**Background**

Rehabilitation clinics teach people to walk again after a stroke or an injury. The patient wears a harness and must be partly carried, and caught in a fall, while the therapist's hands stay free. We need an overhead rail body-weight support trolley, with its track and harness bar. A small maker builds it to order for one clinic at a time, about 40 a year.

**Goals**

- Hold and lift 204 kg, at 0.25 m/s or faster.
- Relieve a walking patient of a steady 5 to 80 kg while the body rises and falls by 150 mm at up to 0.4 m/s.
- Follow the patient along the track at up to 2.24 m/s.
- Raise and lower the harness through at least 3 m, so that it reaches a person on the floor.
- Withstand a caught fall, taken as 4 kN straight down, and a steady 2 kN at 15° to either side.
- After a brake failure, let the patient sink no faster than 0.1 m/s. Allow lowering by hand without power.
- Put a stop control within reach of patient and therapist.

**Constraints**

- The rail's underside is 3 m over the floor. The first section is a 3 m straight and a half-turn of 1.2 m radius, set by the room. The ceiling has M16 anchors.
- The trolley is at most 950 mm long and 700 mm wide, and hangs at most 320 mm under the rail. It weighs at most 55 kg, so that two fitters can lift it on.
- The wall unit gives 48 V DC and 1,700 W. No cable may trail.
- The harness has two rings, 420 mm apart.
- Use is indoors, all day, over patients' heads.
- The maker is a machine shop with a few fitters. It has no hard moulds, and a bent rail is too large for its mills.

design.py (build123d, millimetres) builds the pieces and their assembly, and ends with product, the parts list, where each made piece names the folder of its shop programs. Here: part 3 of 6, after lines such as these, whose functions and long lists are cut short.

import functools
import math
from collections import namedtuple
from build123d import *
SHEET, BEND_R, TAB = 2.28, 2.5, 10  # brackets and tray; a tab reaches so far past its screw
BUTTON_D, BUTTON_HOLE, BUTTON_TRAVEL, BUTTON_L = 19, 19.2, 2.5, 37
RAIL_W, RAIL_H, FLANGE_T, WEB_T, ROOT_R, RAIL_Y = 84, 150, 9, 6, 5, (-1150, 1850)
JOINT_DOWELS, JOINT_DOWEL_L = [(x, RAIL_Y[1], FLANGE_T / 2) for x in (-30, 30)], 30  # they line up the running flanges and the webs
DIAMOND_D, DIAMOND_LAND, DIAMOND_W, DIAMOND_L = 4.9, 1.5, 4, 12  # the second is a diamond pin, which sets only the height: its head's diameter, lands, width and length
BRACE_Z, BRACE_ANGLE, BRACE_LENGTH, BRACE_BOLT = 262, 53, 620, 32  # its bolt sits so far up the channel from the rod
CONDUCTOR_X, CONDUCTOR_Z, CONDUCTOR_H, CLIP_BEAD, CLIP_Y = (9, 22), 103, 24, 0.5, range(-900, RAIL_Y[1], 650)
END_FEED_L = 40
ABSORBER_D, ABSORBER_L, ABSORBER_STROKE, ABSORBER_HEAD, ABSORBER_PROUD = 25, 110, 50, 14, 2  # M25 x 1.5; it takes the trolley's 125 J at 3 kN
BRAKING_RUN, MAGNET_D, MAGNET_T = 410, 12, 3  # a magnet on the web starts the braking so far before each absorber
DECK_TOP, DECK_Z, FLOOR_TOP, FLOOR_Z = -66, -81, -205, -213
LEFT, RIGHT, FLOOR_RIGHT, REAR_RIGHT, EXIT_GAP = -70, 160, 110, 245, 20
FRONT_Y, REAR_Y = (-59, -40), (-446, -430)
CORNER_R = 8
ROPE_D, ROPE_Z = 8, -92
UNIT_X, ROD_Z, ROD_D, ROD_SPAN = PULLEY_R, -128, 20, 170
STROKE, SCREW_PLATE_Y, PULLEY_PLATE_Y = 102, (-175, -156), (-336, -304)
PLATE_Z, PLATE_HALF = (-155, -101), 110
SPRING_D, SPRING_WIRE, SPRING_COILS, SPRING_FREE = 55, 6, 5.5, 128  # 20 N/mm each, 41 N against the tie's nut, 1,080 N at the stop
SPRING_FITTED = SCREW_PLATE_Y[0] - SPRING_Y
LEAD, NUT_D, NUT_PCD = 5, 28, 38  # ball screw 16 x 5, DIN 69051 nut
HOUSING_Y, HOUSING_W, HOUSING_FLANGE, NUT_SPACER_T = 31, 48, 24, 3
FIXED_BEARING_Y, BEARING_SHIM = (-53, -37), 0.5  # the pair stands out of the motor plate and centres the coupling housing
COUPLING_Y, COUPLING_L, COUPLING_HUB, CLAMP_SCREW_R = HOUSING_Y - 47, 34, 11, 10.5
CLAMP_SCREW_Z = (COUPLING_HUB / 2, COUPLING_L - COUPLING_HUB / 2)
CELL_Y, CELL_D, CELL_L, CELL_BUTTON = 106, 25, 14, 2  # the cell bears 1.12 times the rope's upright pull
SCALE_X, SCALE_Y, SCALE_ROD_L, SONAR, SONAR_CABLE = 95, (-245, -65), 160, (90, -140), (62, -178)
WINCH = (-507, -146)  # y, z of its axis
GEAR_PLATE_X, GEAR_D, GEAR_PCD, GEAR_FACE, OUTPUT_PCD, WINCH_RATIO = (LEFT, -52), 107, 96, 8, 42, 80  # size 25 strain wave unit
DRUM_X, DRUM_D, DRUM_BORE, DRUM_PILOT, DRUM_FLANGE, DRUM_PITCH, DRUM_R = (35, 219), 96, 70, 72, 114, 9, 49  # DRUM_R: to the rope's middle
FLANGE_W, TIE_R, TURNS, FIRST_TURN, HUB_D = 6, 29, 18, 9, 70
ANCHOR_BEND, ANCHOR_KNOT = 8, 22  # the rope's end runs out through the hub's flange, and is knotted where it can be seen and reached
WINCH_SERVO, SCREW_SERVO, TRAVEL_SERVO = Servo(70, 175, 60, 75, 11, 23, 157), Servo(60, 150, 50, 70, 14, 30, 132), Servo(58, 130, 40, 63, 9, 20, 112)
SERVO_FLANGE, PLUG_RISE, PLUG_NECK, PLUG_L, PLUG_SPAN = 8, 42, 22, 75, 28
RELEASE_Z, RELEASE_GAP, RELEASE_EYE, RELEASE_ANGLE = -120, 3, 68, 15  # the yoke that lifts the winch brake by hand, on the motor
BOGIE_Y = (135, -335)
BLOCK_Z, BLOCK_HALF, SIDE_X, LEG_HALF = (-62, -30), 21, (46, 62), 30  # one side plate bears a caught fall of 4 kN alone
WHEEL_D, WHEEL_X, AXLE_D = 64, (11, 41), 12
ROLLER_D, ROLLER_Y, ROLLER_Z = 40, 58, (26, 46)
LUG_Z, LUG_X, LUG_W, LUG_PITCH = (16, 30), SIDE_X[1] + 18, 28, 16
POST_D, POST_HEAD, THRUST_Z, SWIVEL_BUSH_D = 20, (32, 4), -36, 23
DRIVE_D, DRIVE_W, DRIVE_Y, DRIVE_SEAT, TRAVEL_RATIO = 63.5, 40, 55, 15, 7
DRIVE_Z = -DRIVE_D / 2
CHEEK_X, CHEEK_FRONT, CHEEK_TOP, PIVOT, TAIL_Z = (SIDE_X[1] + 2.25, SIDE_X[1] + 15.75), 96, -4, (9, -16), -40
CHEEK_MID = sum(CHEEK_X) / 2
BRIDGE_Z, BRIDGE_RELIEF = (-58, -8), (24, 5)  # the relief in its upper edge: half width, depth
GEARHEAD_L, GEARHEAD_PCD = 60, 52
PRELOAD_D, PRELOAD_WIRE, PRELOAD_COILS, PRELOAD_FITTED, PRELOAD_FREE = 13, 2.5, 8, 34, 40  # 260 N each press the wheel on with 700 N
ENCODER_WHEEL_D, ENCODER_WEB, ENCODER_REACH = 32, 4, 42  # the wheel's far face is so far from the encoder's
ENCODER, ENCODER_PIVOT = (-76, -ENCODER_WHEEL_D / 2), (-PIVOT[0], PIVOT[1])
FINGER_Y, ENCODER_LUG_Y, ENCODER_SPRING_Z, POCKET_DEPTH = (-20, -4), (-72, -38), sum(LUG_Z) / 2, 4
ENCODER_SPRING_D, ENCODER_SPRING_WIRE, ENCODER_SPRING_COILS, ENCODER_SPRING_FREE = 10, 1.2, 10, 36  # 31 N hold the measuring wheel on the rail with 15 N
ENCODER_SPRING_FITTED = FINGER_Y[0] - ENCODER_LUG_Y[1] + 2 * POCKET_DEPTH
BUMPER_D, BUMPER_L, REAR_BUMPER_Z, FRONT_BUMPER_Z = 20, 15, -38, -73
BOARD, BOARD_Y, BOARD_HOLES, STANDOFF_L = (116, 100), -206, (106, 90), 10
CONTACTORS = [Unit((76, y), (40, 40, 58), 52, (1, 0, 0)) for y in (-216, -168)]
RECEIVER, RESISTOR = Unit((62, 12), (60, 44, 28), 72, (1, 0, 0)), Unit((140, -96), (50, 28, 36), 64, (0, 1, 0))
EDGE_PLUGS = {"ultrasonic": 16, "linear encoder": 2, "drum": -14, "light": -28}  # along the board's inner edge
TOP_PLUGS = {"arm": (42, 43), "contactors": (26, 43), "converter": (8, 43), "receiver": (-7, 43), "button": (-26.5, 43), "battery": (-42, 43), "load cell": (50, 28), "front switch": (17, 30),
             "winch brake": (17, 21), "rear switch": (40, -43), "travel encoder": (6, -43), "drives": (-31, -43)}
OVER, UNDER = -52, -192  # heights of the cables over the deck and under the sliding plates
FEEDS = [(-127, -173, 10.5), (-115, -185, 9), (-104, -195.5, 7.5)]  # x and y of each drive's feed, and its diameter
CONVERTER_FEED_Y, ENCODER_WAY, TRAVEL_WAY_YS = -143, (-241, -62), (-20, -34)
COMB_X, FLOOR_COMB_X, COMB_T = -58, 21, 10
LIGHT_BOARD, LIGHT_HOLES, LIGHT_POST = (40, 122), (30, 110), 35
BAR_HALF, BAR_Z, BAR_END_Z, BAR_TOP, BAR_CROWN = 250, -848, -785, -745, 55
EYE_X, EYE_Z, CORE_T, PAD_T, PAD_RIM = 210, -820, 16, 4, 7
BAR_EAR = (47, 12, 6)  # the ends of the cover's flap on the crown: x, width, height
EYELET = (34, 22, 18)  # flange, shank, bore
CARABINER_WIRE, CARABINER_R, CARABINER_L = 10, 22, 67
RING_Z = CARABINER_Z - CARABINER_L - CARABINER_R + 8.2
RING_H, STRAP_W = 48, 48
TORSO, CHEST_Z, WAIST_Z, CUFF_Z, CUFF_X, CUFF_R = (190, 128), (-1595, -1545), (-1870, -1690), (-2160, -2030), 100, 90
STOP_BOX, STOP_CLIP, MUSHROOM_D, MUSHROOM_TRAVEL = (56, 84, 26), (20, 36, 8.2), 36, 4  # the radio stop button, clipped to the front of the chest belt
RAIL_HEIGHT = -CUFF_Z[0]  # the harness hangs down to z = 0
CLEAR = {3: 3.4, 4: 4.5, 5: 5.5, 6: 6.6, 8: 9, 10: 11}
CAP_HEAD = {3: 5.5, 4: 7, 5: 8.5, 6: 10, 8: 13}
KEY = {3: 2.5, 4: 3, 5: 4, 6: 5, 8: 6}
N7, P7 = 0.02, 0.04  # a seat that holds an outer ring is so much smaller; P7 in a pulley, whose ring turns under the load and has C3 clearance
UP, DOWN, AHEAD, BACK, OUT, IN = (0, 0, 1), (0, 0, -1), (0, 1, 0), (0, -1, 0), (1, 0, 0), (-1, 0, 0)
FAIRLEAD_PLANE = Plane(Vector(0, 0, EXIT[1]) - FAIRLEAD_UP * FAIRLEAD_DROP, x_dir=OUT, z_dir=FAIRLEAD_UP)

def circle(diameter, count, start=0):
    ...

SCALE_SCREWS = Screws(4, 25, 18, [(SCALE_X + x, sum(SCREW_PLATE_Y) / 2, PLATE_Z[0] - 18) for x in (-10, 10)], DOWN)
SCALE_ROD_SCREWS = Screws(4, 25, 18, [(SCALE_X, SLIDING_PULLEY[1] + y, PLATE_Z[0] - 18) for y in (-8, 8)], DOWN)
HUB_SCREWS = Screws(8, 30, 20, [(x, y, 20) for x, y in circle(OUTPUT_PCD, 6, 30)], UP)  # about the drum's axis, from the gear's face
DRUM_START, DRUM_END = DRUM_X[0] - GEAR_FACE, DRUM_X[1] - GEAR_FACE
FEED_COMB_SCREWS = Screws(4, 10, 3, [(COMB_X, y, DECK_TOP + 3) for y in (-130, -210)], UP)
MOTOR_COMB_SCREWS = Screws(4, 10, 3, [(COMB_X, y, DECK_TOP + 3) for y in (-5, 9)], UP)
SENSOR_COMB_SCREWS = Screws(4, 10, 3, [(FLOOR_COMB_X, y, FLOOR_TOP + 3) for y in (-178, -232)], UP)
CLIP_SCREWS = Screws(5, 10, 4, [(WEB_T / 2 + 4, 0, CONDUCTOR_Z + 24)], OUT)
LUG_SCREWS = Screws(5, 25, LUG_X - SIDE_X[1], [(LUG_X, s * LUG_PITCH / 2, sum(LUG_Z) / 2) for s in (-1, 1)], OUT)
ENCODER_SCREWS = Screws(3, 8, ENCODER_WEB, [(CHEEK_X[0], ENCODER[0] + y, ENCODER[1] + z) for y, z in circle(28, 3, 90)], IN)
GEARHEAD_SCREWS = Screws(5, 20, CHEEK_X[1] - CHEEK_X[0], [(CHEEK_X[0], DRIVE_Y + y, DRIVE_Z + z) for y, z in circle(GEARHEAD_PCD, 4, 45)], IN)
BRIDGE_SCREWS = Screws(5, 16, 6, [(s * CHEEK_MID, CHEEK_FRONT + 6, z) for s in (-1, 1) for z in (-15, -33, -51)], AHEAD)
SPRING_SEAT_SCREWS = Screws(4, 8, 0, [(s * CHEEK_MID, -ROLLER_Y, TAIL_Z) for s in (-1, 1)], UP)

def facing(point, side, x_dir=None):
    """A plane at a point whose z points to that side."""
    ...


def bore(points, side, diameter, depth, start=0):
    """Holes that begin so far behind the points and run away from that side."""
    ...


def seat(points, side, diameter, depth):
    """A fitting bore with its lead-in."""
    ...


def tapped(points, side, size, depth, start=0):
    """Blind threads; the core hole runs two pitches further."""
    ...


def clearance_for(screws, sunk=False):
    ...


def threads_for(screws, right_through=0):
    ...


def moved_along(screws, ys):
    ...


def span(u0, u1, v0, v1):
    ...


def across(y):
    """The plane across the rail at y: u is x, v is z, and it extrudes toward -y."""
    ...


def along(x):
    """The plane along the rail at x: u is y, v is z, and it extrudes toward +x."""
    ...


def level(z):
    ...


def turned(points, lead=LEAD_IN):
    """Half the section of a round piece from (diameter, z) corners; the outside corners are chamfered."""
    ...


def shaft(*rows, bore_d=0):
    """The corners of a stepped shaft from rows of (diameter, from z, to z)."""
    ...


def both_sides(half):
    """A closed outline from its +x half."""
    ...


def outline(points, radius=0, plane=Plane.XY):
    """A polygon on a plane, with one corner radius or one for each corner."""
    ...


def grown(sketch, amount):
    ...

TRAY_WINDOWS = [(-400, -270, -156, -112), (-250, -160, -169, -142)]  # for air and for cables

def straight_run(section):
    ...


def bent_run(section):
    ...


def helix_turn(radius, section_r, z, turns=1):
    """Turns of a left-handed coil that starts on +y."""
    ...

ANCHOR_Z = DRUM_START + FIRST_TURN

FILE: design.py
def make_wheel_axle():
    """Along z, which is the distance from the rail's middle."""
    groove = WHEEL_X[0] - 0.1
    with BuildPart() as axle:
        revolve(turned(shaft((11.98, groove - 3, groove - 1.3), (11.5, groove - 1.3, groove), (11.98, groove, WHEEL_X[1]), (18, WHEEL_X[1], SIDE_X[0]), (AXLE_D + 0.03, SIDE_X[0], SIDE_X[1] - 1),
                             (7.8, SIDE_X[1] - 1, SIDE_X[1] + 1.5), (10, SIDE_X[1] + 1.5, SIDE_X[1] + 16)), 0.4), Axis.Z)  # DIN 471 12 x 1; M10
    return axle.part

def make_swivel_post():
    neck = THRUST_Z + THRUST_H - 0.5
    with BuildPart() as post:
        revolve(turned(shaft((POST_HEAD[0], DECK_Z, DECK_Z + POST_HEAD[1]), (POST_D + 0.06, DECK_Z + POST_HEAD[1], DECK_TOP - 1), (POST_D - 0.04, DECK_TOP, neck), (13.8, neck, neck + 3), (16, neck + 3, -4))), Axis.Z)  # M16 x 1.5
    return post.part


def make_swivel_washer():
    with BuildPart() as washer:
        revolve(turned(shaft((40, 0, BLOCK_Z[0] - DECK_TOP - 0.2), bore_d=POST_D + 0.3), 0.3), Axis.Z)
    return washer.part


def rocker_cheek(side):
    x0, x1 = sorted(side * x for x in CHEEK_X)
    tail = -ROLLER_Y - 14
    edge = [(CHEEK_FRONT, BLOCK_Z[0]), (CHEEK_FRONT, CHEEK_TOP), (-5, CHEEK_TOP), (-12, TAIL_Z), (tail, TAIL_Z), (tail, TAIL_Z - 16), (-10, BLOCK_Z[0])]
    with BuildPart() as cheek:
        extrude(outline(edge, (0, 0, 10, 8, 4, 4, 30), along(x0)), x1 - x0)
        with BuildSketch(along(x0)):
            with Locations((-30, TAIL_Z - 10), (4, TAIL_Z - 8)):
                SlotOverall(26, 9)
        extrude(amount=x1 - x0, mode=Mode.SUBTRACT)
        seat([(side * CHEEK_X[0], *PIVOT)], (-side, 0, 0), 14, x1 - x0)  # bush 10 x 14
        threads_for(BRIDGE_SCREWS)
        threads_for(SPRING_SEAT_SCREWS)
    return cheek.part


def make_motor_cheek():
    with BuildPart() as cheek:
        add(rocker_cheek(1))
        seat([(CHEEK_X[1], DRIVE_Y, DRIVE_Z)], OUT, 40, CHEEK_X[1] - CHEEK_X[0])  # the gearhead's pilot
        clearance_for(GEARHEAD_SCREWS)
    return cheek.part


def make_bearing_cheek():
    with BuildPart() as cheek:
        add(rocker_cheek(-1))
        seat([(-CHEEK_X[0], DRIVE_Y, DRIVE_Z)], OUT, 26 - N7, 8)  # 6000 bearing
        bore([(-CHEEK_X[0], DRIVE_Y, DRIVE_Z)], OUT, 22, CHEEK_X[1] - CHEEK_X[0])
    return cheek.part


def make_rocker_bridge():
    (bottom, top), (half, depth) = BRIDGE_Z, BRIDGE_RELIEF
    edge = both_sides([(CHEEK_X[1], bottom), (CHEEK_X[1], top), (half + depth, top), (half, top - depth)])
    with BuildPart() as bridge:
        extrude(outline(edge, (4, 4, 4, 8, 8, 4, 4, 4), across(CHEEK_FRONT + BRIDGE_SCREWS.grip)), BRIDGE_SCREWS.grip)
        clearance_for(BRIDGE_SCREWS)
    return bridge.part


SOCKET, KEY_L, SOCKET_SCREW_Z = (26, 68), 25, 50  # the drive shaft's socket for the gearhead


def make_drive_shaft():
    """Along z, which is x of the trolley."""
    half, (socket, end) = DRIVE_W / 2, SOCKET
    with BuildPart() as axle:
        revolve(turned(shaft((10.01, -CHEEK_X[0] - 8, -CHEEK_X[0]), (14, -CHEEK_X[0], -half - 4), (DRIVE_SEAT - 0.02, -half - 4, -half - 1.4), (14.3, -half - 1.4, -half - 0.1),
                             (DRIVE_SEAT - 0.02, -half - 0.1, half), (socket, half, end)), 0.4), Axis.Z)  # DIN 471 15 x 1
        seat([(0, 0, end)], UP, 14, 27)
        bore([(socket / 2, 0, SOCKET_SCREW_Z)], OUT, 6, socket / 2)
        with BuildSketch(along(DRIVE_SEAT / 2 - 3)):
            SlotOverall(KEY_L, 5, rotation=90)  # DIN 6885 5 x 5
        extrude(amount=4, mode=Mode.SUBTRACT)
    return axle.part


def make_spring_lug():
    with BuildPart() as lug:
        extrude(outline(span(SIDE_X[1], LUG_X, -LUG_W / 2, LUG_W / 2), plane=level(LUG_Z[0])), LUG_Z[1] - LUG_Z[0])
        bore([(CHEEK_MID, 0, LUG_Z[1])], UP, 6, LUG_Z[1] - LUG_Z[0])
        clearance_for(LUG_SCREWS)
    return lug.part


def make_spring_cap():
    with BuildPart() as cap:
        revolve(turned([(0, -5), (7.5, -5), (7.5, 0), (PRELOAD_D, 0), (PRELOAD_D, 6), (6.35, 6), (6.35, 3), (0, 3)], 0.3), Axis.Z)
    return cap.part


def make_encoder_plate():
    """An arm that swings on the side plate; a spring pushes its finger, and so lifts the measuring wheel against the rail."""
    (y, z), (back, front), thick, half = ENCODER, FINGER_Y, CHEEK_X[1] - CHEEK_X[0], 24
    edge = [(y - half, z + half), (y - half, z - half), (y + half, z - half), (-36, z - 12), (3, z - 12), (3, z + 10), (front, z + 20), (front, LUG_Z[1]), (back, LUG_Z[1]), (back, z + 12), (-36, z + 12), (y + half, z + half)]
    with BuildPart() as plate:
        extrude(outline(edge, (20, 20, 20, 10, 10, 10, 10, 4, 0, 8, 10, 20), along(CHEEK_X[0])), thick)
        bore([(CHEEK_X[1], y, z)], OUT, 39, thick - ENCODER_WEB)
        bore([(CHEEK_X[1], y, z)], OUT, 20, thick)
        seat([(CHEEK_X[0], *ENCODER_PIVOT)], IN, 14, thick)  # bush 10 x 14
        bore([(CHEEK_MID, back, ENCODER_SPRING_Z)], BACK, ENCODER_SPRING_D + 0.5, POCKET_DEPTH)
        clearance_for(ENCODER_SCREWS)
    return plate.part


def make_encoder_lug():
    with BuildPart() as lug:
        extrude(outline(span(SIDE_X[1], LUG_X, *ENCODER_LUG_Y), plane=level(LUG_Z[0])), LUG_Z[1] - LUG_Z[0])
        bore([(CHEEK_MID, ENCODER_LUG_Y[1], ENCODER_SPRING_Z)], AHEAD, ENCODER_SPRING_D + 0.5, POCKET_DEPTH)
        clearance_for(moved_along(LUG_SCREWS, [-ROLLER_Y]))
    return lug.part


# ================================================================ cable combs

def cable_comb(screws, ways):
    """A foot with a fork for each cable of ways, (y, z, diameter); the cables are pushed in from above."""
    x, _, top = screws.points[0]
    ends = [y + s * 5 for _, y, _ in screws.points for s in (-1, 1)] + [y + s * (d / 2 + 3) for y, _, d in ways for s in (-1, 1)]
    with BuildPart() as comb:
        with BuildSketch(along(x - COMB_T / 2)):
            add(outline(span(min(ends), max(ends), top - screws.grip, top)))
            for y, z, d in ways:
                add(outline(span(y - d / 2 - 3, y + d / 2 + 3, top, z + 0.3 * d)))
            for y, z, d in ways:
                with Locations((y, z)):
                    Circle(d / 2, mode=Mode.SUBTRACT)
                    Rectangle(0.8 * d, d, align=(Align.CENTER, Align.MIN), mode=Mode.SUBTRACT)
        extrude(amount=COMB_T)
        clearance_for(screws)
    return comb.part


def make_feed_comb():
    return cable_comb(FEED_COMB_SCREWS, [(CONVERTER_FEED_Y, OVER, 6), (BOARD_Y + TOP_PLUGS["contactors"][1], OVER, 5), *[(y, OVER, d) for _, y, d in FEEDS], (*ENCODER_WAY, 4)])


def make_motor_comb():
    return cable_comb(MOTOR_COMB_SCREWS, [(y, DRIVE_Z + s * PLUG_SPAN / 2, d) for y, s, d in zip(TRAVEL_WAY_YS, (1, -1), (10, 7))])


def make_sensor_comb():
    return cable_comb(SENSOR_COMB_SCREWS, [(BOARD_Y + EDGE_PLUGS[name], UNDER, 4) for name in ("ultrasonic", "drum")])


# ================================================================ boards

def circuit_board(size, holes):
    with BuildPart() as board:
        with BuildSketch():
            Rectangle(*size)
            with GridLocations(*holes, 2, 2):
                Circle(1.6, mode=Mode.SUBTRACT)
        extrude(amount=1.6)
    return board.part


def make_control_board():
    return circuit_board(BOARD, BOARD_HOLES)


def make_light_board():
    return circuit_board(LIGHT_BOARD, LIGHT_HOLES)


# ================================================================ spreader bar, flat in x and y about the middle of its lower edge

EYE_H, BAR_H = EYE_Z - BAR_Z, BAR_TOP - BAR_Z


def bar_outline():
    end = BAR_END_Z - BAR_Z
    return outline(both_sides([(BAR_HALF, 0), (BAR_HALF, end), (BAR_HALF - 28, end), (BAR_CROWN, BAR_H)]), (9, 9, 60, 60, 60, 60, 9, 9))


def cover_outline():
    x, width, height = BAR_EAR
    with BuildSketch() as cover:
        add(bar_outline())
        with Locations((-x, BAR_H), (x, BAR_H)):
            RectangleRounded(width, 2 * height, 4)
    return cover.sketch


def core_outline():
    with BuildSketch() as core:
        add(grown(bar_outline(), -PAD_RIM))
        with Locations((0, BAR_H - 10)):
            Rectangle(28, 20)
        fillet([v for v in core.vertices() if abs(abs(v.X) - 14) < 0.1 and v.Y < BAR_H - 1], 6.5)
    return core.sketch


def make_bar_core():
    with BuildPart() as core:
        extrude(core_outline(), CORE_T)
        for s in (-1, 1):
            extrude(outline([(s * 26, 24), (s * 180, 24), (s * 180, 47), (s * 26, 78)], 10), CORE_T, mode=Mode.SUBTRACT)
        seat([(s * EYE_X, EYE_H, CORE_T) for s in (-1, 1)], UP, EYELET[1], CORE_T)
        tapped([(0, BAR_H, CORE_T / 2)], AHEAD, 10, 23)
    return core.part


def rim_outline():
    with BuildSketch() as rim:
        add(cover_outline())
        add(core_outline(), mode=Mode.SUBTRACT)
        with Locations((0, BAR_H)):
            Rectangle(41, 2 * PAD_RIM + 2, mode=Mode.SUBTRACT)
    return rim.sketch


def make_bar_rim():
    with BuildPart() as rim:
        extrude(rim_outline(), CORE_T / 2)
    return rim.part


def make_bar_pad():
    with BuildPart() as pad:
        extrude(cover_outline(), PAD_T)
        bore([(s * EYE_X, EYE_H, PAD_T) for s in (-1, 1)], UP, EYELET[1] + 0.5, PAD_T)
    return pad.part


def make_eyelet():
    flange, shank, hole = EYELET
    with BuildPart() as eyelet:
        revolve(turned(shaft((shank + 0.04, -PAD_T - CORE_T / 2 + 0.5, 0), (flange, 0, 2), bore_d=hole), 0.6), Axis.Z)
    return eyelet.part


# ================================================================ springs: the room that the coils take at their fitted length

def make_main_spring():
    with BuildPart() as spring:
        revolve(turned(shaft((SPRING_D, 0, SPRING_FITTED), bore_d=SPRING_D - 2 * SPRING_WIRE), 0), Axis.Z)
    return spring.part


def make_preload_spring():
    with BuildPart() as spring:
        revolve(turned(shaft((PRELOAD_D, 0, PRELOAD_FITTED), bore_d=PRELOAD_D - 2 * PRELOAD_WIRE), 0), Axis.Z)
    return spring.part


def make_encoder_spring():
    with BuildPart() as spring:
        revolve(turned(shaft((ENCODER_SPRING_D, 0, ENCODER_SPRING_FITTED), bore_d=ENCODER_SPRING_D - 2 * ENCODER_SPRING_WIRE), 0), Axis.Z)
    return spring.part


# ================================================================ bought parts

def round_part(*rows, bore_d=0, lead=0):
    with BuildPart() as part:
        revolve(turned(shaft(*rows, bore_d=bore_d), lead), Axis.Z)
    return part.part


def make_diamond_pin():
    """A round shank, and a head that is relieved toward +x and -x, so that only its two lands bear."""
    shank, r = JOINT_DOWEL_L / 2, DIAMOND_D / 2
    land = (DIAMOND_LAND / 2, math.sqrt(r ** 2 - (DIAMOND_LAND / 2) ** 2))
    relief = [land, (DIAMOND_W / 2, 0), (land[0], -land[1]), (r, -r), (DIAMOND_D, 0), (r, r)]
    with BuildPart() as pin:
        revolve(turned(shaft((5, 0, shank), (DIAMOND_D, shank, shank + DIAMOND_L))), Axis.Z)
        for side in (1, -1):
            extrude(outline([(side * x, y) for x, y in relief], plane=level(shank)), DIAMOND_L, mode=Mode.SUBTRACT)
    return pin.part


def hex_socket(z, flats, depth):
    extrude(hexagon(flats, z), -depth, mode=Mode.SUBTRACT)


def hexagon(flats, z):
    with BuildSketch(level(z)) as sketch:
        RegularPolygon(flats / 2, 6, major_radius=False)
    return sketch.sketch


@functools.cache
def make_cap_screw(size, length):
    with BuildPart() as screw:
        add(round_part((size, -length, 0), (CAP_HEAD[size], 0, size)))
        hex_socket(size, KEY[size], 0.55 * size)
    return screw.part


@functools.cache
def make_button_screw(size, length):
    with BuildPart() as screw:
        revolve(turned([(0, -length), (size, -length), (size, 0), (1.9 * size, 0), (1.9 * size, 0.08 * size), (1.6 * size, 0.3 * size), (0.8 * size, 0.55 * size), (0, 0.55 * size)], 0), Axis.Z)
        hex_socket(0.55 * size, 0.6 * size, 0.33 * size)
    return screw.part


def make_countersunk_screw(size, length, key, socket_depth):
    with BuildPart() as screw:
        revolve(turned([(0, -length), (size, -length), (size, -0.62 * size), (2.24 * size, 0), (0, 0)], 0), Axis.Z)
        hex_socket(0, key, socket_depth)
    return screw.part


def make_set_screw(size, length):
    with BuildPart() as screw:
        add(round_part((size, -length, 0)))
        hex_socket(0, size / 2, 0.5 * size)
    return screw.part


def make_nut(size, flats, height, collar=0):
    with BuildPart() as nut:
        extrude(hexagon(flats, 0), height)
        if collar:
            add(round_part((flats - 1, height, height + collar)))
        Hole(size / 2)
    return nut.part


def make_clinch_nut():
    return round_part((5.4, -0.9, 0), (7.9, 0, 2), bore_d=4)


PIVOT_D = 10  # shoulder diameter, h8
PIVOT_L = 16  # shoulder length, +0.25 / 0
PIVOT_M = 8  # thread, major diameter
PIVOT_PITCH = 1.25  # thread pitch
PIVOT_B = 13  # thread length below the shoulder, neck included
PIVOT_NECK = 6.25  # neck diameter between thread and shoulder
PIVOT_NECKW = 2.8  # neck length, without thread
PIVOT_RELIEF = 2  # grinding relief under the head, where the shoulder doesn't guide
PIVOT_HEAD = 16  # head diameter
PIVOT_K = 7  # head height
PIVOT_HEX = 5  # hexagon socket, across flats
PIVOT_SOCKET = 4.2  # socket depth


def make_pivot_screw():
    down = (Align.CENTER, Align.CENTER, Align.MAX)
    with BuildPart() as screw:
        with Locations((0, 0, PIVOT_L + PIVOT_K)):
            Cylinder(PIVOT_HEAD / 2, PIVOT_K, align=down)
        chamfer(screw.edges().group_by(Axis.Z)[-1], 0.04 * PIVOT_HEAD)
        with BuildSketch(Plane.XY.offset(PIVOT_L + PIVOT_K)):
            RegularPolygon(PIVOT_HEX / 2, 6, major_radius=False)
        extrude(amount=-PIVOT_SOCKET, mode=Mode.SUBTRACT)
        with Locations((0, 0, PIVOT_L)):
            Cylinder(0.47 * PIVOT_D, PIVOT_RELIEF, align=down)
        with Locations((0, 0, PIVOT_L - PIVOT_RELIEF)):
            Cylinder(PIVOT_D / 2, PIVOT_L - PIVOT_RELIEF, align=down)  # the ground shoulder
        chamfer(screw.edges().group_by(Axis.Z)[0], 0.03 * PIVOT_D)
        Cylinder(PIVOT_NECK / 2, PIVOT_NECKW, align=down)
        with Locations((0, 0, -PIVOT_NECKW)):
            Cylinder(PIVOT_M / 2, PIVOT_B - PIVOT_NECKW, align=down)  # the thread, at its major diameter
        chamfer(screw.edges().group_by(Axis.Z)[0], 0.6 * PIVOT_PITCH)
    return screw.part


THRUST_BORE = 20  # bore of the shaft washer
THRUST_OD = 35  # outside diameter of the housing washer
THRUST_H = 10  # height
THRUST_HB = 21  # bore of the housing washer, clear of the shaft
THRUST_R = 0.3  # smallest corner radius of the washers
THRUST_BALL = 5.556  # ball diameter
THRUST_N = 13  # balls


def thrust_helper(bore, outside):
    with BuildPart() as washer:
        Cylinder(outside / 2, (THRUST_H - 0.55 * THRUST_BALL) / 2, align=(Align.CENTER, Align.CENTER, Align.MIN))
        Cylinder(bore / 2, THRUST_H, mode=Mode.SUBTRACT)
        fillet(washer.edges().filter_by(GeomType.CIRCLE).group_by(Axis.Z)[0], THRUST_R)
        with Locations((0, 0, THRUST_H / 2 + 0.02 * THRUST_BALL - 0.02)):
            Torus((THRUST_BORE + THRUST_OD) / 4, 0.52 * THRUST_BALL, mode=Mode.SUBTRACT)  # the groove that the balls run in
    return washer.part


def make_thrust_housing_washer():
    return thrust_helper(THRUST_HB, THRUST_OD)


def make_thrust_balls():
    with BuildPart() as balls:
        Cylinder((THRUST_BORE + THRUST_OD) / 4 + 0.58 * THRUST_BALL, 0.35 * THRUST_BALL)  # the cage
        Cylinder((THRUST_BORE + THRUST_OD) / 4 - 0.58 * THRUST_BALL, THRUST_H, mode=Mode.SUBTRACT)
        with PolarLocations((THRUST_BORE + THRUST_OD) / 4, THRUST_N):
            Sphere(THRUST_BALL / 2)
    return Pos(0, 0, THRUST_H / 2) * balls.part


def make_thrust_shaft_washer():
    return Location((0, 0, THRUST_H), (180, 0, 0)) * thrust_helper(THRUST_BORE, THRUST_OD - 0.2)


def make_hexagon_bolt(size, length, across_flats=13, head=5.3):
    with BuildPart() as bolt:
        add(round_part((size, -length, 0)))
        extrude(hexagon(across_flats, 0), head)
    return bolt.part


def make_circlip(groove, band, lug, thick):
    """DIN 471, sprung into its groove."""
    inner = groove / 2
    with BuildPart() as clip:
        with BuildSketch():
            with Locations((0, 0.2 * band)):
                Circle(inner + 0.8 * band)
            Rectangle(3 * lug, inner + lug, align=(Align.CENTER, Align.MAX))
            Circle(inner + lug, mode=Mode.INTERSECT)
            Circle(inner, mode=Mode.SUBTRACT)
            Rectangle(0.9 * lug, inner + 2 * lug, align=(Align.CENTER, Align.MAX), mode=Mode.SUBTRACT)
            with Locations(*[(s * lug, -math.sqrt((inner + lug / 2) ** 2 - lug ** 2)) for s in (-1, 1)]):
                Circle(lug / 4.5, mode=Mode.SUBTRACT)
        extrude(amount=thick)
    return clip.part


def make_inner_ring(hole, outside, width):
    return round_part((hole + 0.32 * (outside - hole), 0, width), bore_d=hole)


def make_outer_ring(hole, outside, width):
    return round_part((outside, 0, width), bore_d=hole + 0.32 * (outside - hole) + 0.6)


def make_parallel_key():
    with BuildPart() as key:
        with BuildSketch(along(DRIVE_SEAT / 2 - 3)):
            SlotOverall(KEY_L, 5, rotation=90)
        extrude(amount=5)
    return key.part


def make_servo(servo):
    """Its flange lies on z = 0, its shaft points to +z, and its two angled M23 sockets stand on the +y side."""
    square, relief = servo.square, 0.2 * servo.square
    with BuildPart() as motor:
        with BuildSketch():
            RectangleRounded(square, square, 4)
        extrude(amount=-SERVO_FLANGE)
        for size, length in ((square, servo.length - 36), (square - 2, servo.length)):  # stator, encoder cap
            with BuildSketch():
                Rectangle(size, size)
                with GridLocations(square, square, 2, 2):
                    RectangleRounded(2 * relief, 2 * relief, 4, mode=Mode.SUBTRACT)
            extrude(amount=-length)
        add(round_part((servo.pilot - 0.03, 0, 2.5)))
        extrude(outline(span(relief - square / 2, square / 2 - relief, -servo.socket - 14, -servo.socket + 14), 3, across(square / 2)), 2.5)
        with Locations(*[facing((s * PLUG_SPAN / 2, square / 2, -servo.socket), AHEAD) for s in (-1, 1)]):
            add(round_part((25, 0, 4), (21, 4, PLUG_RISE + 11), lead=1))
        with Locations(*plug_points(servo, 0)):
            add(round_part((19, 0, PLUG_NECK), (23, PLUG_NECK, PLUG_NECK + 8)))
        bore([(0, 0, 2.5)], UP, square / 2 + 0.2, 62.7)
        bore([(x, y, 0) for x, y in circle(servo.pcd, 4, 45)], UP, 5.8 if square >= 60 else 4.8, SERVO_FLANGE)
    return motor.part


def make_winch_motor():
    """With the two pins of its brake's hand release."""
    half = WINCH_SERVO.square / 2
    with BuildPart() as motor:
        add(make_servo(WINCH_SERVO))
        with Locations(*[facing((s * half, 0, RELEASE_Z), (s, 0, 0)) for s in (-1, 1)]):
            add(round_part((12, 0, 1), (8, 1, 4.2), (12, 4.2, 6)))
    return motor.part


def make_brake_release():
    """A yoke over the winch motor; the eye on its rear leg takes a finger or a pole's hook."""
    inner, top = WINCH_SERVO.square / 2 + 1.1, WINCH_SERVO.square / 2 + RELEASE_GAP
    outer = inner + 3
    edge = [(outer, -8), (outer, top + 3), (-inner, top + 3), (-inner, RELEASE_EYE), (-outer, RELEASE_EYE), (-outer, -8), (-inner, -8), (-inner, top), (inner, top), (inner, -8)]
    with BuildPart() as yoke:
        extrude(outline(edge, plane=level(RELEASE_Z)), 6, both=True)
        with Locations(facing((-outer, RELEASE_EYE, RELEASE_Z), OUT)):
            add(round_part((26, 0, 3)))
        bore([(-outer, RELEASE_EYE, RELEASE_Z)], IN, 16, 3)
        bore([(outer, 0, RELEASE_Z)], OUT, 8.1, 2 * outer)
    return yoke.part


def plug_points(servo, distance):
    """On the axes of a servo's power and feedback sockets, so far from their elbows."""
    return [(s * PLUG_SPAN / 2, servo.square / 2 + PLUG_RISE, distance - servo.socket) for s in (-1, 1)]


def make_rotor(servo, keyed=True):
    with BuildPart() as rotor:
        add(round_part((servo.square / 2, -60, 1), (servo.shaft, 1, servo.shaft_length)))
        if keyed:
            extrude(outline(span(0, servo.shaft / 2 + 1.5, -1.5, 1.5), plane=level(7)), servo.shaft_length - 8)
    return rotor.part


def keyed_bore(servo, z, depth):
    bore([(0, 0, z)], DOWN, servo.shaft, depth)
    extrude(outline(span(0, servo.shaft / 2 + 1.7, -1.5, 1.5), plane=level(z)), depth, mode=Mode.SUBTRACT)


def make_servo_plug():
    with BuildPart() as plug:
        add(round_part((26, PLUG_NECK, 40), (22, 40, PLUG_L - 12), (17, PLUG_L - 12, PLUG_L), lead=0.8))
        bore([(0, 0, PLUG_NECK)], DOWN, 23, 8)
    return plug.part


def make_gear_housing():
    """The strain wave unit lies about z, from the face on the gear plate."""
    face = GEAR_FACE - GEAR_PLATE_X[1]
    with BuildPart() as housing:
        revolve(turned([(40.4, -3), (WINCH_SERVO.pilot - 0.03, -3), (WINCH_SERVO.pilot - 0.03, 0), (GEAR_D, 0), (GEAR_D, 22), (86, 22), (86, face - 8), (58.2, face - 8), (58.2, 24), (40.4, 24)]), Axis.Z)
        bore([(x, y, 22) for x, y in circle(GEAR_PCD, 8, 22.5)], UP, CLEAR[5], 22)
    return housing.part


def make_gear_output():
    face = GEAR_FACE - GEAR_PLATE_X[1]
    with BuildPart() as output:
        add(round_part((58, 24.1, face)))
        bore([(0, 0, face)], UP, 20, 5)
        bore([(x, y, face) for x, y, _ in HUB_SCREWS.points], UP, 8, 13)
    return output.part


def make_wave_generator():
    with BuildPart() as generator:
        add(round_part((26, -12, 0), (40, 0, 23.8)))
        keyed_bore(WINCH_SERVO, -12, 17)
    return generator.part


def make_gearhead():
    """The planetary gearhead lies about z; its output face is on z = 0, and the motor is on the +z side."""
    with BuildPart() as housing:
        add(round_part((39.97, -3, 0), (60, 0, GEARHEAD_L - 16), lead=0.8))
        with BuildSketch(level(GEARHEAD_L - 16)):
            RectangleRounded(TRAVEL_SERVO.square, TRAVEL_SERVO.square, 4)
        extrude(amount=16)
        bore([(0, 0, GEARHEAD_L)], UP, TRAVEL_SERVO.pilot, 3)
        bore([(0, 0, GEARHEAD_L)], UP, 22.2, GEARHEAD_L + 3)
        bore([(x, y, 0) for x, y in circle(GEARHEAD_PCD, 4, 45)], DOWN, 5, 9)
        bore([(x, y, GEARHEAD_L) for x, y in circle(TRAVEL_SERVO.pcd, 4, 45)], UP, 4, 11)
    return housing.part


def make_gearhead_output():
    with BuildPart() as output:
        add(round_part((13.98, -35, -3), (22, -3, 26)))
        extrude(outline(span(6, 8, -7, 7), plane=level(-35)), 22, mode=Mode.SUBTRACT)  # the flat for the set screw
    return output.part


def make_gearhead_input():
    """It faces the motor's shaft as the wave generator does."""
    with BuildPart() as sun:
        add(round_part((22, 5, GEARHEAD_L - 26.5)))
        keyed_bore(TRAVEL_SERVO, 5, 15)
    return sun.part


def make_drive_wheel():
    with BuildPart() as wheel:
        add(round_part((DRIVE_D, -DRIVE_W / 2, DRIVE_W / 2), bore_d=DRIVE_SEAT))
        fillet(wheel.edges().filter_by(GeomType.CIRCLE).sort_by(SortBy.RADIUS)[-2:], 3)
        extrude(outline(span(0, DRIVE_SEAT / 2 + 2.3, -2.5, 2.5)), DRIVE_W, both=True, mode=Mode.SUBTRACT)
    return wheel.part


def make_tread(diameter, width, hole, edge, start=0):
    with BuildPart() as tread:
        add(round_part((diameter, start, start + width), bore_d=hole))
        fillet(tread.edges().filter_by(GeomType.CIRCLE).sort_by(SortBy.RADIUS)[-2:], edge)
    return tread.part


def make_ball_screw():
    """Along z, which is y of the trolley."""
    shoulder, rear = FIXED_BEARING_Y[0], REAR_Y[1]
    return round_part((10, rear - 11, rear - 9.1), (9.6, rear - 9.1, rear - 8), (10, rear - 8, rear), (14, rear, rear + 2), (16, rear + 2, shoulder), (12, shoulder, shoulder + 34), (10, shoulder + 34, shoulder + 51))


def make_ball_nut():
    with BuildPart() as nut:
        add(round_part((NUT_D - 0.02, -40, 0), (48, 0, 10), bore_d=16.1))
        with Locations((0, -25, 5), (0, 25, 5)):
            Box(48, 10, 10, mode=Mode.SUBTRACT)
        bore([(x, y, 10) for x, y in circle(NUT_PCD, 4, 45) + circle(NUT_PCD, 2)], UP, CLEAR[5], 10)
    return nut.part


def make_coupling():
    with BuildPart() as coupling:
        add(round_part((30, 0, COUPLING_HUB), (26, COUPLING_HUB, COUPLING_L - COUPLING_HUB), (30, COUPLING_L - COUPLING_HUB, COUPLING_L)))
        bore([(0, 0, 0)], DOWN, 10, 15)
        bore([(0, 0, COUPLING_L)], UP, SCREW_SERVO.shaft, 18)
        for z in CLAMP_SCREW_Z:
            bore([(15, -CLAMP_SCREW_R, z)], OUT, CAP_HEAD[4], 8)
            extrude(facing((7, -CLAMP_SCREW_R, z), OUT) * hexagon(KEY[4], 0), -2.2, mode=Mode.SUBTRACT)
    return coupling.part


def make_load_cell():
    """It stands on z = 0, on its stud; the load button is on top."""
    return round_part((8, -10, 0), (CELL_D, 0, CELL_L), (8, CELL_L, CELL_L + CELL_BUTTON), lead=0.5)


NEEDLE_BORE = 16  # shaft diameter, inside the needles
NEEDLE_OD = 22  # outside diameter, once pressed in
NEEDLE_L = 16  # width
NEEDLE_NEEDLE = 2  # needle diameter
NEEDLE_N = 22  # needles
NEEDLE_WALL = 1.0  # cup wall


def make_needle_cup():
    with BuildPart() as cup:
        Cylinder(NEEDLE_OD / 2, NEEDLE_L)
        fillet(cup.edges().filter_by(GeomType.CIRCLE), 0.8 * NEEDLE_WALL)  # drawn and rolled over
        Cylinder(NEEDLE_OD / 2 - NEEDLE_WALL, NEEDLE_L - 2 * NEEDLE_WALL, mode=Mode.SUBTRACT)
        Cylinder(NEEDLE_BORE / 2 + 0.2 * NEEDLE_NEEDLE, NEEDLE_L, mode=Mode.SUBTRACT)  # the lips keep the cage in
    return Pos(0, 0, NEEDLE_L / 2) * cup.part


def make_needle_needles():
    middle, room = (NEEDLE_BORE + NEEDLE_NEEDLE) / 2, NEEDLE_L - 2 * NEEDLE_WALL
    with BuildPart() as needles:
        Cylinder(middle + 0.25 * NEEDLE_NEEDLE, room - 0.2)  # the cage
        Cylinder(middle - 0.2 * NEEDLE_NEEDLE, room, mode=Mode.SUBTRACT)
        with PolarLocations(middle, NEEDLE_N):
            Cylinder(NEEDLE_NEEDLE / 2 - 0.01, room - 0.4 * NEEDLE_NEEDLE - 0.6)
    return Pos(0, 0, NEEDLE_L / 2) * needles.part


def make_magnet():
    head = 2.24 * 3  # ISO 10642 M3
    with BuildPart() as magnet:
        revolve(turned([(CLEAR[3], 0), (MAGNET_D, 0), (MAGNET_D, MAGNET_T), (head, MAGNET_T), (CLEAR[3], MAGNET_T - (head - CLEAR[3]) / 2)], 0.3), Axis.Z)
    return magnet.part


def make_absorber():
    """Its mouth is at z = 0, and its rod points to +z."""
    with BuildPart() as body:
        add(round_part((ABSORBER_D, -ABSORBER_L, 0), lead=1))
        bore([(0, 0, 0)], UP, 8.1, 10)
        bore([(0, 0, -10)], UP, 16.1, ABSORBER_STROKE + 8)
    return body.part


def make_absorber_rod():
    return round_part((16, -18, -10), (8, -10, ABSORBER_STROKE), (22, ABSORBER_STROKE, ABSORBER_STROKE + ABSORBER_HEAD), lead=1)


def make_button_body():
    """Its head lies on z = 0, and its button faces +z."""
    with BuildPart() as body:
        add(round_part((BUTTON_D - 2, -BUTTON_L, -16), (BUTTON_D, -16, 0), (22, 0, 2), lead=0.5))
        bore([(0, 0, 2)], UP, 14.7, 3)
        bore([(0, 0, -1)], UP, 16, 1 + BUTTON_TRAVEL)
    return body.part


def make_button():
    return round_part((15.8, -2, -1), (14.5, -1, 2.3), lead=0.3)


def make_stop_button_body():
    """Its back lies on z = 0, and it hangs toward +y from its belt clip."""
    (width, height, depth), (clip, length, gap) = STOP_BOX, STOP_CLIP
    with BuildPart() as body:
        extrude(outline(span(-width / 2, width / 2, 0, height), 8), depth)
        fillet(body.faces().sort_by(Axis.Z)[-1].edges(), 3)
        extrude(outline([(0, 6), (-2, 6), (-2, -gap - 2), (length + 3, -gap - 2), (length, -gap), (0, -gap)], plane=along(0)), clip / 2, both=True)
        with Locations((0, height / 2, depth)):
            add(round_part((28, 0, 6)))
        bore([(0, height / 2, depth + 6)], UP, 16.2, 3)
        bore([(0, height / 2, depth + 3)], UP, 18.2, 2 + MUSHROOM_TRAVEL)
    return body.part


def make_stop_button():
    """The mushroom; the face of the box's collar is z = 0."""
    with BuildPart() as mushroom:
        add(round_part((18, -5, -3), (16, -3, MUSHROOM_TRAVEL), (MUSHROOM_D, MUSHROOM_TRAVEL, MUSHROOM_TRAVEL + 10)))
        fillet(mushroom.edges().sort_by(Axis.Z)[-1], 7)
    return mushroom.part


def make_potentiometer(diameter, length):
    """Its bushing points to +z."""
    with BuildPart() as body:
        add(round_part((diameter, -length, 0), (10, 0, 8)))
        bore([(0, 0, 8)], UP, 6.1, 16.1)
    return body.part


def make_potentiometer_shaft(length):
    return round_part((5.98, -8, length))

def make_scale_body():
    rear, front = SCALE_Y
    with BuildPart() as body:
        extrude(outline(span(SCALE_X - 15, SCALE_X + 15, PLATE_Z[0] - 18, PLATE_Z[0]), 1.5, across(front)), front - rear)
        bore([(SCALE_X, rear, PLATE_Z[0] - 9)], BACK, 6.2, front - rear - 2)
        clearance_for(SCALE_SCREWS)
    return body.part


def make_scale_rod():
    with BuildPart() as rod:
        extrude(outline(span(SCALE_X - 7, SCALE_X + 7, PLATE_Z[0] - 18, PLATE_Z[0]), 1.5, across(PULLEY_PLATE_Y[1])), PULLEY_PLATE_Y[1] - PULLEY_PLATE_Y[0])
        with Locations(facing((SCALE_X, PULLEY_PLATE_Y[1], PLATE_Z[0] - 9), AHEAD)):
            add(round_part((6, 0, SCALE_ROD_L)))
        clearance_for(SCALE_ROD_SCREWS)
    return rod.part


def make_encoder():
    with BuildPart() as encoder:
        add(round_part((19.97, -4, 0), (38, 0, 42), (41, 42, 52), lead=0.8))
        bore([(0, 0, -4)], DOWN, 6.1, 20.1)
        bore([(x, y, 0) for x, y in circle(28, 3, 90)], DOWN, 3, 6)
    return encoder.part


def make_encoder_wheel():
    with BuildPart() as wheel:
        add(make_tread(ENCODER_WHEEL_D, 12, 6, 2))
        add(round_part((14, 12, ENCODER_REACH - 8), bore_d=6))  # the clamp hub
    return wheel.part


def make_bumper():
    with BuildPart() as bumper:
        add(round_part((6, -10, 0), (BUMPER_D, 0, BUMPER_L)))
        fillet(bumper.edges().sort_by(Axis.Z)[-1], 7)
    return bumper.part


def make_collector():
    """Base, mast, sprung arm and two-pole shoe, in bogie coordinates."""
    z, mast = CONDUCTOR_Z, (LUG_X - 11, LUG_X)
    with BuildPart() as collector:
        extrude(outline(span(ROLLER_Y - 15, ROLLER_Y + 15, LUG_Z[0] - 1, LUG_Z[1] + 1), 3, along(SIDE_X[1])), LUG_X - SIDE_X[1])
        extrude(outline(span(*mast, ROLLER_Y - 8, ROLLER_Y + 8), 3, level(LUG_Z[1])), z + 14 - LUG_Z[1])
        extrude(outline([(mast[1] - 2, ROLLER_Y + 4), (mast[0] + 1, ROLLER_Y + 6), (30, -14), (30, -34), (40, -30)], 2, level(z - 11)), 22)
        extrude(outline(span(CONDUCTOR_X[1] + 2, 33, -62, 18), 2, level(z - 12)), 24)
        for pole in (-6, 6):
            extrude(outline(span(CONDUCTOR_X[1] - 4, CONDUCTOR_X[1] + 3, -56, 12), plane=level(z + pole - 2)), 4)
        clearance_for(moved_along(LUG_SCREWS, [ROLLER_Y]))
    return collector.part


def clip_bead(side):
    """The barb of a clip's upper or lower arm, and its groove in the conductor bar."""
    edge = CONDUCTOR_Z + side * CONDUCTOR_H / 2
    return [(18, edge), (18, edge - side * CLIP_BEAD), (19, edge - side * CLIP_BEAD), (21, edge)]


def conductor_section():
    with BuildSketch() as section:
        add(outline(span(*CONDUCTOR_X, CONDUCTOR_Z - CONDUCTOR_H / 2, CONDUCTOR_Z + CONDUCTOR_H / 2), 1))
        for pole in (-6, 6):
            add(outline(span(CONDUCTOR_X[1] - 4, CONDUCTOR_X[1], CONDUCTOR_Z + pole - 2.5, CONDUCTOR_Z + pole + 2.5)), mode=Mode.SUBTRACT)
        for side in (-1, 1):
            add(outline(clip_bead(side)), mode=Mode.SUBTRACT)
    return across(0) * section.sketch


def make_conductor():
    return straight_run(conductor_section())


def make_conductor_bend():
    return bent_run(conductor_section())


def make_end_feed():
    """The terminal box on the conductor bar's open end."""
    (inner, outer), low, high = CONDUCTOR_X, CONDUCTOR_Z - CONDUCTOR_H / 2, CONDUCTOR_Z + CONDUCTOR_H / 2
    with BuildPart() as box:
        extrude(outline(span(inner - 4, outer + 4, low - 4, high + 4), 3, across(RAIL_Y[0] + 20)), 20 + END_FEED_L)
        extrude(outline(span(inner, outer, low, high), 1, across(RAIL_Y[0] + 20)), 20, mode=Mode.SUBTRACT)
    return box.part


def make_grommet():
    """In the tray's cable window."""
    y0, y1, z0, z1 = TRAY_WINDOWS[1]
    lip, wall = 1, 1.2

    def window(more, x):
        return outline(span(y0 - more, y1 + more, z0 - more, z1 + more), CORNER_R + more, along(x))

    with BuildPart() as grommet:
        extrude(window(0, LEFT - SHEET), SHEET)
        for x in (LEFT - SHEET - wall, LEFT):
            extrude(window(lip, x), wall)
        extrude(window(-wall, LEFT - SHEET - wall), SHEET + 2 * wall, mode=Mode.SUBTRACT)
    return grommet.part


def make_conductor_clip():
    web, low, high = WEB_T / 2, CONDUCTOR_Z - CONDUCTOR_H / 2, CONDUCTOR_Z + CONDUCTOR_H / 2
    edge = [(web, low - 1.6), (21, low - 1.6), *clip_bead(-1)[::-1], (CONDUCTOR_X[0], low), (CONDUCTOR_X[0], high), *clip_bead(1), (21, high + 1.6), (web + 4, high + 1.6), (web + 4, high + 19), (web, high + 19)]
    with BuildPart() as clip:
        extrude(outline(edge, plane=across(9)), 18)
        bore([(web + 4, 0, CLIP_SCREWS.points[0][2])], OUT, CLEAR[5], 4)
    return clip.part


def make_brace():
    """A slotted 41 x 21 channel, bolted to the lug of its fitting, about the hanger rod."""
    lean = math.radians(BRACE_ANGLE)
    strut = Plane((0, -26, 0), x_dir=(math.cos(lean), 0, math.sin(lean)), z_dir=BACK)
    with BuildPart() as brace:
        extrude(outline(span(-16, 16, -27, 20)), 5)
        with BuildSketch(strut):
            with Locations((BRACE_LENGTH / 2 - 100, 0)):
                Rectangle(BRACE_LENGTH, 41)
        extrude(amount=21)
        with BuildSketch(strut.offset(2.5)):
            with Locations((BRACE_LENGTH / 2 - 100, 0)):
                Rectangle(BRACE_LENGTH, 36)
        extrude(amount=21, mode=Mode.SUBTRACT)
        with BuildSketch(strut):
            with Locations(*[(u, 0) for u in range(-70, BRACE_LENGTH - 110, 50) if abs(u) > 40]):
                SlotOverall(28, 14)
        extrude(amount=2.5, mode=Mode.SUBTRACT)
        with BuildSketch(strut):
            SlotCenterPoint((BRACE_BOLT / 2, 0), (BRACE_BOLT, 0), 32)
        extrude(amount=-5)
        with BuildSketch(strut.offset(-12.5)), Locations((BRACE_BOLT, 0)):
            RegularPolygon(9, 6, major_radius=False)  # M12 bolt and nut
        extrude(amount=26)
        bore([(0, 0, 5)], UP, 17, 5)
    return brace.part


def make_unit(box, ears, fins=0):
    """A boxed unit that stands on z = 0, with an ear at each end."""
    length, width, height = box
    with BuildPart() as unit:
        extrude(outline(span(-length / 2, length / 2, -width / 2, width / 2), 2), height)
        extrude(outline(span(-ears / 2 - 6, ears / 2 + 6, -9, 9), 2), 3)
        bore([(s * ears / 2, 0, 3) for s in (-1, 1)], UP, CLEAR[4], 3)
        if fins:
            with Locations((0, -width / 2, height / 2 + 4)), GridLocations(length / (fins + 1), 0, fins, 1):
                Box(5, 16, height, mode=Mode.SUBTRACT)
    return unit.part


def deck_unit(unit, fins=0):
    return make_unit(unit.box, unit.ears, fins)


def make_contactor():
    (diameter, _, height), ears = CONTACTORS[0].box, CONTACTORS[0].ears
    with BuildPart() as contactor:
        add(round_part((diameter, 0, height), lead=1.5))
        extrude(outline(span(-ears / 2 - 6, ears / 2 + 6, -9, 9), 4), 3)
        bore([(s * ears / 2, 0, 3) for s in (-1, 1)], UP, CLEAR[4], 3)
    return contactor.part


def make_brake_resistor():
    with BuildPart() as resistor:
        extrude(outline(span(-38, 38, -7, 7), 2), 3)
        for x in (-25, 22):
            extrude(outline(span(x, x + 3, -7, 7)), 24)
        with Locations(facing((-23, 0, 22), OUT)):
            add(round_part(*[(28 if k % 2 else 20, 3.6 * k, 3.6 * (k + 1)) for k in range(13)]))
        bore([(s * RESISTOR.ears / 2, 0, 3) for s in (-1, 1)], UP, CLEAR[4], 3)
    return resistor.part


def make_ring_terminal():
    with BuildPart() as terminal:
        add(round_part((10, 0, 1), bore_d=5.3))
        extrude(outline(span(4, 18, -2, 2)), 1)
        extrude(outline(span(9, 18, -2.5, 2.5)), 5)
    return terminal.part


def make_board_post():
    with BuildPart() as post:
        extrude(hexagon(5.5, 0), LIGHT_POST)
        add(round_part((3, -6, 0)))
        bore([(0, 0, LIGHT_POST)], UP, 3, 8)
    return post.part


def make_rope_coil():
    """The turns on the drum, and the end that is knotted behind the hub's flange."""
    radius, behind = DRUM_R + 0.05, DRUM_START - FLANGE_W - ANCHOR_KNOT / 2
    with BuildLine(across(radius)) as tail:
        FilletPolyline((1, ANCHOR_Z), (-ANCHOR_BEND, ANCHOR_Z), (-ANCHOR_BEND, behind), radius=ANCHOR_BEND)
    with BuildPart() as end:
        with BuildSketch(facing((1, radius, ANCHOR_Z), OUT)):
            Circle(ROPE_D / 2 - 0.4)
        sweep(path=tail.wire())
        with Locations((-ANCHOR_BEND, (HUB_D + ANCHOR_KNOT) / 2, behind)):
            Sphere(ANCHOR_KNOT / 2)
    with BuildPart() as rope:
        add(helix_turn(radius, ROPE_D / 2 - 0.05, ANCHOR_Z, TURNS))
        add(end.part)
    return rope.part


def make_rope_knot():
    with BuildPart() as knot:
        add(round_part((12, -30, 0), lead=2))
        with Locations((0, 0, -36)):
            Sphere(13)
        with Locations((0, 0, -57)):
            Torus(10, ROPE_D / 2, rotation=(0, 90, 0))
    return knot.part


def make_swivel_stud():
    with BuildPart() as stud:
        add(round_part((10, -20, 0), (24, 0, 6), (12, 6, 12), (17, 12, 16)))
    return stud.part


def make_swivel_eye():
    with BuildPart() as eye:
        add(round_part((22, 6.1, 19), lead=1))
        with Locations((0, 0, 36)):
            Torus(16, 4, rotation=(90, 0, 0))
        add(round_part((12.1, 6.1, 11.95), (17.1, 11.95, 16.1)), mode=Mode.SUBTRACT)
    return eye.part


def make_carabiner():
    """In the plane x = 0, about the middle of its upper bow."""
    with BuildPart() as carabiner:
        with BuildSketch(Plane.YZ) as loop:
            with Locations((0, -CARABINER_L / 2)):
                SlotCenterToCenter(CARABINER_L, 2 * CARABINER_R, rotation=90)
        path = loop.sketch.wire()
        with BuildSketch(Plane(path @ 0, z_dir=path % 0)) as wire:
            Circle(CARABINER_WIRE / 2)
        sweep(wire.sketch, path)
        with Locations((0, CARABINER_R, 0)):
            add(round_part((14.5, -46, -18), lead=1.5))  # the screw sleeve of the gate
    return carabiner.part


def make_harness_ring():
    """A triangle of 6 mm wire in the plane y = 0, about the top of its centre line."""
    with BuildPart() as ring:
        path = outline([(0, 5.6), (46, -RING_H), (-46, -RING_H)], (10.4, 5, 5), Plane.XZ).wire()
        with BuildSketch(Plane(path @ 0, z_dir=path % 0)) as wire:
            Circle(3)
        sweep(wire.sketch, path)
    return ring.part


def webbing(start, end, width=STRAP_W, thick=3):
    """A strap between two points, each with the way of its width in plan."""
    with BuildPart() as strap:
        loft([Plane(point, x_dir=way, z_dir=UP) * Face.make_rect(width, thick) for point, way in (start, end)], ruled=True)
    return strap.part


def on_strap(start, end, first, last, width, thick):
    """A loop or a buckle round a strap, between two fractions of its length."""
    return webbing(*[(Vector(start[0]) * (1 - f) + Vector(end[0]) * f, Vector(start[1]).normalized() * (1 - f) + Vector(end[1]).normalized() * f) for f in (first, last)], width, thick)


def on_torso(angle, z, proud=0):
    c, s = math.cos(math.radians(angle)), math.sin(math.radians(angle))
    return ((TORSO[0] + proud) * c, (TORSO[1] + proud) * s, z), (TORSO[0] * abs(s), -TORSO[1] * c * math.copysign(1, s), 0)


def make_harness():
    """Shoulder straps with buckles and keeper loops, chest belt with its buckle, net, waist pad, leg straps with buckles, and thigh cuffs, as worn."""
    top = RING_Z - RING_H
    with BuildPart() as harness:
        for (low, high), thick in ((CHEST_Z, 5), (WAIST_Z, 9)):
            with BuildSketch(level(low)):
                Ellipse(TORSO[0] + thick, TORSO[1] + thick)
                Ellipse(TORSO[0] - 3, TORSO[1] - 3, mode=Mode.SUBTRACT)
            extrude(amount=high - low)
        parts = []
        for angle in range(0, 360, 12):
            for slant, radius in ((-12, 1.3), (12, 1.5)):
                a, b = Vector(on_torso(angle + 3 - slant, WAIST_Z[1] - 4, slant / 12 + 1)[0]), Vector(on_torso(angle + 3 + slant * 0.8, CHEST_Z[0] + 4, slant / 12 + 1)[0])
                parts.append(Solid.make_box(radius * 1.6, radius * 1.6, (b - a).length, Plane(a, z_dir=b - a)))
        for side, (rear, front) in ((1, (-48, 48)), (-1, (228, 132))):
            parts.append(facing((side * EYE_X, 0, top), OUT).location * round_part((13, -STRAP_W / 2 - 1, STRAP_W / 2 + 1), bore_d=6.2))
            for angle, y in ((rear, -1), (front, 1)):
                belt, way = on_torso(angle, CHEST_Z[1] - 10, 4)
                start = Vector(side * EYE_X, 2 * y, top - 4.5)
                buckle = [(start + (Vector(belt) - start) * f, Vector(OUT) * (1 - f) + Vector(way).normalized() * f) for f in (0.66, 0.78)]
                leg = on_torso(angle, WAIST_Z[0] + 20, 4), ((side * CUFF_X, y * (CUFF_R - 2), CUFF_Z[1] - 15), OUT)
                parts += [webbing((start, OUT), buckle[0]), webbing((buckle[0][0] + Vector(0, 0, 2), buckle[0][1]), buckle[1], STRAP_W + 10, 12), webbing((buckle[1][0] + Vector(0, 0, 2), buckle[1][1]), (belt, way)),
                          webbing(on_torso(angle, CHEST_Z[0] + 10, 4), on_torso(angle, WAIST_Z[1] - 10, 4), 38),
                          webbing(*leg, 38), on_strap(*leg, 0.35, 0.65, 48, 12), on_strap((start, OUT), buckle[0], 0.42, 0.48, STRAP_W + 4, 8), on_strap(*buckle, 0.4, 0.6, STRAP_W + 16, 16)]
            parts.append(Pos(side * CUFF_X, 0, 0) * round_part((2 * CUFF_R, *CUFF_Z), bore_d=2 * CUFF_R - 14))
        parts.append(webbing(on_torso(270, CHEST_Z[1] - 2, 5.5), on_torso(270, WAIST_Z[1] - 20, 5.5), 44, 5))
        parts.append(webbing(on_torso(215, CHEST_Z[1] + 3, 7), on_torso(215, CHEST_Z[0] - 3, 7), 60, 14))
        add(parts)
    return harness.part


# ================================================================ where each copy sits

TROLLEY = Pos(0, 0, RAIL_HEIGHT)
DRIVE_BOGIE, IDLER_BOGIE = BOGIES = [TROLLEY * Pos(0, y, 0) for y in BOGIE_Y]
SIDES = [bogie * Rot(0, 0, turn) for bogie in BOGIES for turn in (0, 180)]
CORNERS = [side * Pos(0, y, 0) for side in SIDES for y in (-ROLLER_Y, ROLLER_Y)]
LUGS = [CORNERS[0], CORNERS[3]]  # the drive bogie's two rear corners
BLOCKS = [SIDES[0], SIDES[3]]  # their counter rollers face each other
BAR = TROLLEY * across(CORE_T / 2).location * Pos(0, BAR_Z, 0)
FAIRLEAD_PLACE = TROLLEY * FAIRLEAD_PLANE.location


def at(point, side=UP, x_dir=None, on=TROLLEY):
    return on * facing(point, side, x_dir).location


def heads(screws, *frames):
    return [at(p, screws.side, on=frame) for frame in frames or [TROLLEY] for p in screws.points]


def ahead(point, distance, side):
    return tuple(Vector(point) + Vector(side) * distance)


DRUM = at((GEAR_FACE, *WINCH), OUT)
GEAR = at((GEAR_PLATE_X[1], *WINCH), OUT)
WINCH_MOTOR = at((LEFT, *WINCH), OUT)
SCREW_MOTOR = at((UNIT_X, HOUSING_Y, ROD_Z), BACK, UP)
DRIVE_AXIS = at((0, DRIVE_Y, DRIVE_Z), OUT, on=DRIVE_BOGIE)
GEARHEAD = DRIVE_AXIS * Pos(0, 0, CHEEK_X[1])
TRAVEL_MOTOR = GEARHEAD * Pos(0, 0, GEARHEAD_L) * Rot(180, 0, 90)
ENCODER_FACE = at((CHEEK_X[0] + ENCODER_WEB, *ENCODER), OUT, on=IDLER_BOGIE)
